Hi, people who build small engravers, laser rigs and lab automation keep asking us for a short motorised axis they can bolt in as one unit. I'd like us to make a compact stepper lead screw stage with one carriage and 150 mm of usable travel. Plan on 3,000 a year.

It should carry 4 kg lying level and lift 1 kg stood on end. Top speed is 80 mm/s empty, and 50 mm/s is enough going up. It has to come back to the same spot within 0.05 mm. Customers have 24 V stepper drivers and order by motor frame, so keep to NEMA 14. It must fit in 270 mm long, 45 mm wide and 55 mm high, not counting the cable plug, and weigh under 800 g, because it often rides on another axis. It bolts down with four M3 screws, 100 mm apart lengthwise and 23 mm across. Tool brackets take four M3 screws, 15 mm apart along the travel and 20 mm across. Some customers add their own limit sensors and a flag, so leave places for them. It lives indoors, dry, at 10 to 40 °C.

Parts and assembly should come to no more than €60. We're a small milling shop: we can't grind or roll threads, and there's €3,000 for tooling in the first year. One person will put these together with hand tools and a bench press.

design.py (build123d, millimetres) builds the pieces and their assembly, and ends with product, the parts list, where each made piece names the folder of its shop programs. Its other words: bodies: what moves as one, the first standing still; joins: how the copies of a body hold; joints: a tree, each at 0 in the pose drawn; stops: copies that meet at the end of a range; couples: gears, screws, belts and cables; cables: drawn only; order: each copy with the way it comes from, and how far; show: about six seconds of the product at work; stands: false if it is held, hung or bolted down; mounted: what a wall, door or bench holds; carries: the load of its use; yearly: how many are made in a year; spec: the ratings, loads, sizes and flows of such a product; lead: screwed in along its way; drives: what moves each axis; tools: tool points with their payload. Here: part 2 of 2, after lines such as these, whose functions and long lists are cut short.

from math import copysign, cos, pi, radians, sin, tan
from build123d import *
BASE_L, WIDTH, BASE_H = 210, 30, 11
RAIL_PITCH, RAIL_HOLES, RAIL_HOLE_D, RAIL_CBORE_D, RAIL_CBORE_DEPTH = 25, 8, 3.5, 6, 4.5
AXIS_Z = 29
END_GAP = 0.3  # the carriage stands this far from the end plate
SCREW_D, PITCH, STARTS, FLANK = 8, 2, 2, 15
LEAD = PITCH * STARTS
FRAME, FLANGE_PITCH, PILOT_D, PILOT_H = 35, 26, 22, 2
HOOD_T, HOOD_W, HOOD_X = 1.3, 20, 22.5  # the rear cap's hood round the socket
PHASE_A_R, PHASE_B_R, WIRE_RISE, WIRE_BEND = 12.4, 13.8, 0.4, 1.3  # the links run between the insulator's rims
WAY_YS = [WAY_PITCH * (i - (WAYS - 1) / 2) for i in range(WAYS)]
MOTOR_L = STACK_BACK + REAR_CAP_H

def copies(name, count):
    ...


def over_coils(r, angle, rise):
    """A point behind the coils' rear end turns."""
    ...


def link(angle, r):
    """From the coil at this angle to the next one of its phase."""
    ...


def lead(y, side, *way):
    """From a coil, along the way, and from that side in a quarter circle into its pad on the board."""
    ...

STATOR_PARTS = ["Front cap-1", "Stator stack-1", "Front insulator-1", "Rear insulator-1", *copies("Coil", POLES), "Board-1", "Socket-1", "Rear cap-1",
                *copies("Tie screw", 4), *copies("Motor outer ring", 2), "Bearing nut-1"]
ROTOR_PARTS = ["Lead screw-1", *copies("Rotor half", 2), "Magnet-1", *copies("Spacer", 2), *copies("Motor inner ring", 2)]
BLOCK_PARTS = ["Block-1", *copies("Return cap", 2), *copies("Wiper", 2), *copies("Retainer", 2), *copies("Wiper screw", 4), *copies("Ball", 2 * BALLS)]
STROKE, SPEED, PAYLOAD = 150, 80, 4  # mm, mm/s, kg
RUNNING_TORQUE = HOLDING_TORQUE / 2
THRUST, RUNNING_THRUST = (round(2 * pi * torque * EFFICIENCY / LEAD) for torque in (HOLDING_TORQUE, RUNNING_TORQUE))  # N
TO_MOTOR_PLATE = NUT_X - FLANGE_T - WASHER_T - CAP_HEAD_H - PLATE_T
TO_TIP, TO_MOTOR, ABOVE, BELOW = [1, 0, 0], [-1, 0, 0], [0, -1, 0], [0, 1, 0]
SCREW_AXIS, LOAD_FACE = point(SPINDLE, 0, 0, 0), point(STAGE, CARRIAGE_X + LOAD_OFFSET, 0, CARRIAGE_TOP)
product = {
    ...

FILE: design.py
    "stops": [
        {"joint": "travel", "at": -TO_MOTOR_PLATE, "between": ["Nut screw-1", "Motor plate-1"]},
        {"joint": "travel", "at": END_GAP, "between": ["Carriage-1", "End plate-1"]},
    ],
    "couples": [{"follows": "screw", "drive": "travel", "ratio": -360 / LEAD, "starts": STARTS, "between": ["Lead screw-1", "Nut-1"]}],
    # Rated is the thrust at full speed, nearly twice what lifts 1 kg and the carriage; peak is the thrust at standstill
    "drives": [{"joint": "travel", "by": ["Stator stack-1", "Rotor half-1"], "rated": RUNNING_THRUST, "peak": THRUST, "speed": SPEED}],
    "tools": [{"on": "Carriage-1", "at": LOAD_FACE, "payload_kg": PAYLOAD}],
    # Supply: the user's bipolar chopper driver, on 24 V DC fused at 2 A, set to 0.95 A rms (1.35 A peak) a phase. The user's stop button cuts it.
    # Phase A: socket pins 1 and 2 (2 A each), board, coils 1, 3, 5 and 7 in series, 3.5 ohm, 0.3 mm enamelled wire.
    # Phase B: socket pins 3 and 4, board, coils 2, 4, 6 and 8 in series, likewise.
    # The stage has no brake, encoder, sensor or fan, and no cable moves with the carriage.
    "cables": [
        *[link(angle, PHASE_A_R) for angle in (0, 90, 180)],
        *[link(angle, PHASE_B_R) for angle in (45, 135, 225)],
        lead(WAY_YS[0], -1, over_coils(PHASE_A_R, 276, 0), *[over_coils(PHASE_A_R, a, WIRE_RISE) for a in (285, 300, 315, 328)]),
        lead(WAY_YS[1], 1, over_coils(PHASE_A_R + 0.6, 9, 0)),
        lead(WAY_YS[2], -1, over_coils(PHASE_B_R, 321, 0), *[over_coils(PHASE_B_R, a, WIRE_RISE) for a in (330, 340, 350)]),
        lead(WAY_YS[3], 1, over_coils(PHASE_B_R, 39, 0), over_coils(PHASE_B_R, 28, WIRE_RISE)),
    ],
    "order": [
        *[{"group": f"captive screw {i}", "steps": [
            {"put": [screw]},
            {"put": [washer], "from": TO_TIP, "travel": 8},
        ]} for i, (screw, washer) in enumerate(zip(copies("Nut screw", 4), copies("Nut washer", 4)), 1)],
        {"group": "carriage", "steps": [
            {"put": ["Carriage-1"]},
            {"put": ["Nut-1"], "from": TO_MOTOR, "travel": 20},
            *[{"put": [f"@captive screw {i + 1}"], "from": TO_MOTOR, "travel": 12} for i in range(4)],  # run in, and left so that the nut can still shift
        ]},
        {"group": "drive", "steps": [
            {"put": [*STATOR_PARTS, *ROTOR_PARTS]},
            {"put": ["Motor plate-1"], "from": TO_TIP, "travel": 215},
            {"put": copies("Motor screw", 4), "from": TO_TIP, "travel": 12},
            {"put": ["@carriage"], "from": TO_TIP, "travel": 48, "lead": LEAD, "at": SCREW_AXIS},
            {"put": ["Tip inner ring-1", "Tip outer ring-1"], "from": TO_TIP, "travel": 8},  # pressed with the shaft's rear end on the anvil
        ]},
        {"put": ["Base-1"]},
        {"put": copies("Dowel", 2), "from": ABOVE, "travel": 15},
        {"put": ["Rail-1"], "from": ABOVE, "travel": 15},
        {"put": copies("Rail screw", RAIL_HOLES), "from": ABOVE, "travel": 15},
        {"put": BLOCK_PARTS, "from": TO_TIP, "travel": 45},  # off its transfer rail; the retainers keep the balls in
        {"put": ["@drive"], "from": ABOVE, "travel": 25},
        {"put": copies("Carriage screw", 4), "from": ABOVE, "travel": 25},  # with the shoulder pushed against the block
        {"put": ["Plate screw-1", "Plate screw-2"], "from": BELOW, "travel": 15},  # with the plate's foot flush with the base's sides
        {"put": ["End plate-1"], "from": TO_TIP, "travel": 12},
        {"put": ["Plate screw-3", "Plate screw-4"], "from": BELOW, "travel": 15},  # run in, and left so that the plate can still shift
        # Setting: with the nut's screws 25 mm from the motor plate, the nut centres on the turning screw and a hex key tightens them.
        # The carriage is then wound back to the tip, where the nut centres the end plate, and that is tightened.
    ],
    "show": [
        {"move": {"travel": -STROKE}, "seconds": 2.8},  # home to the motor end
        *[{"move": {"travel": -STROKE * thirds / 3}, "seconds": 1.1} for thirds in (2, 1, 0)],  # index back in three equal steps
    ],
    "carries": [{"on": ["Carriage-1"], "newtons": round(9.81 * PAYLOAD), "way": BELOW}],
    "stands": False,
    "mounted": ["Base-1"],
    "spec": {
        "size": [BASE_L + MOTOR_L, AXIS_Z + FRAME / 2, HOOD_X + FRAME / 2],
        "grams": 700,
        "volts": 24,
        "mates": [["Motor plate-1", "NEMA 14"], ["Front cap-1", "NEMA 14"], ["Carriage-1", "M3"]],
        "loads": [{"joint": "travel", "newtons": THRUST}, {"on": "Carriage-1", "newtons": round(9.81 * PAYLOAD), "way": [0, 0, -1], "at": LOAD_FACE}],
        "work": [{"drive": "screw", "by": "motor", "out": "travel", "travel": STROKE, "newtons": 10, "rated": RUNNING_TORQUE}],  # it lifts 1 kg
    },
}
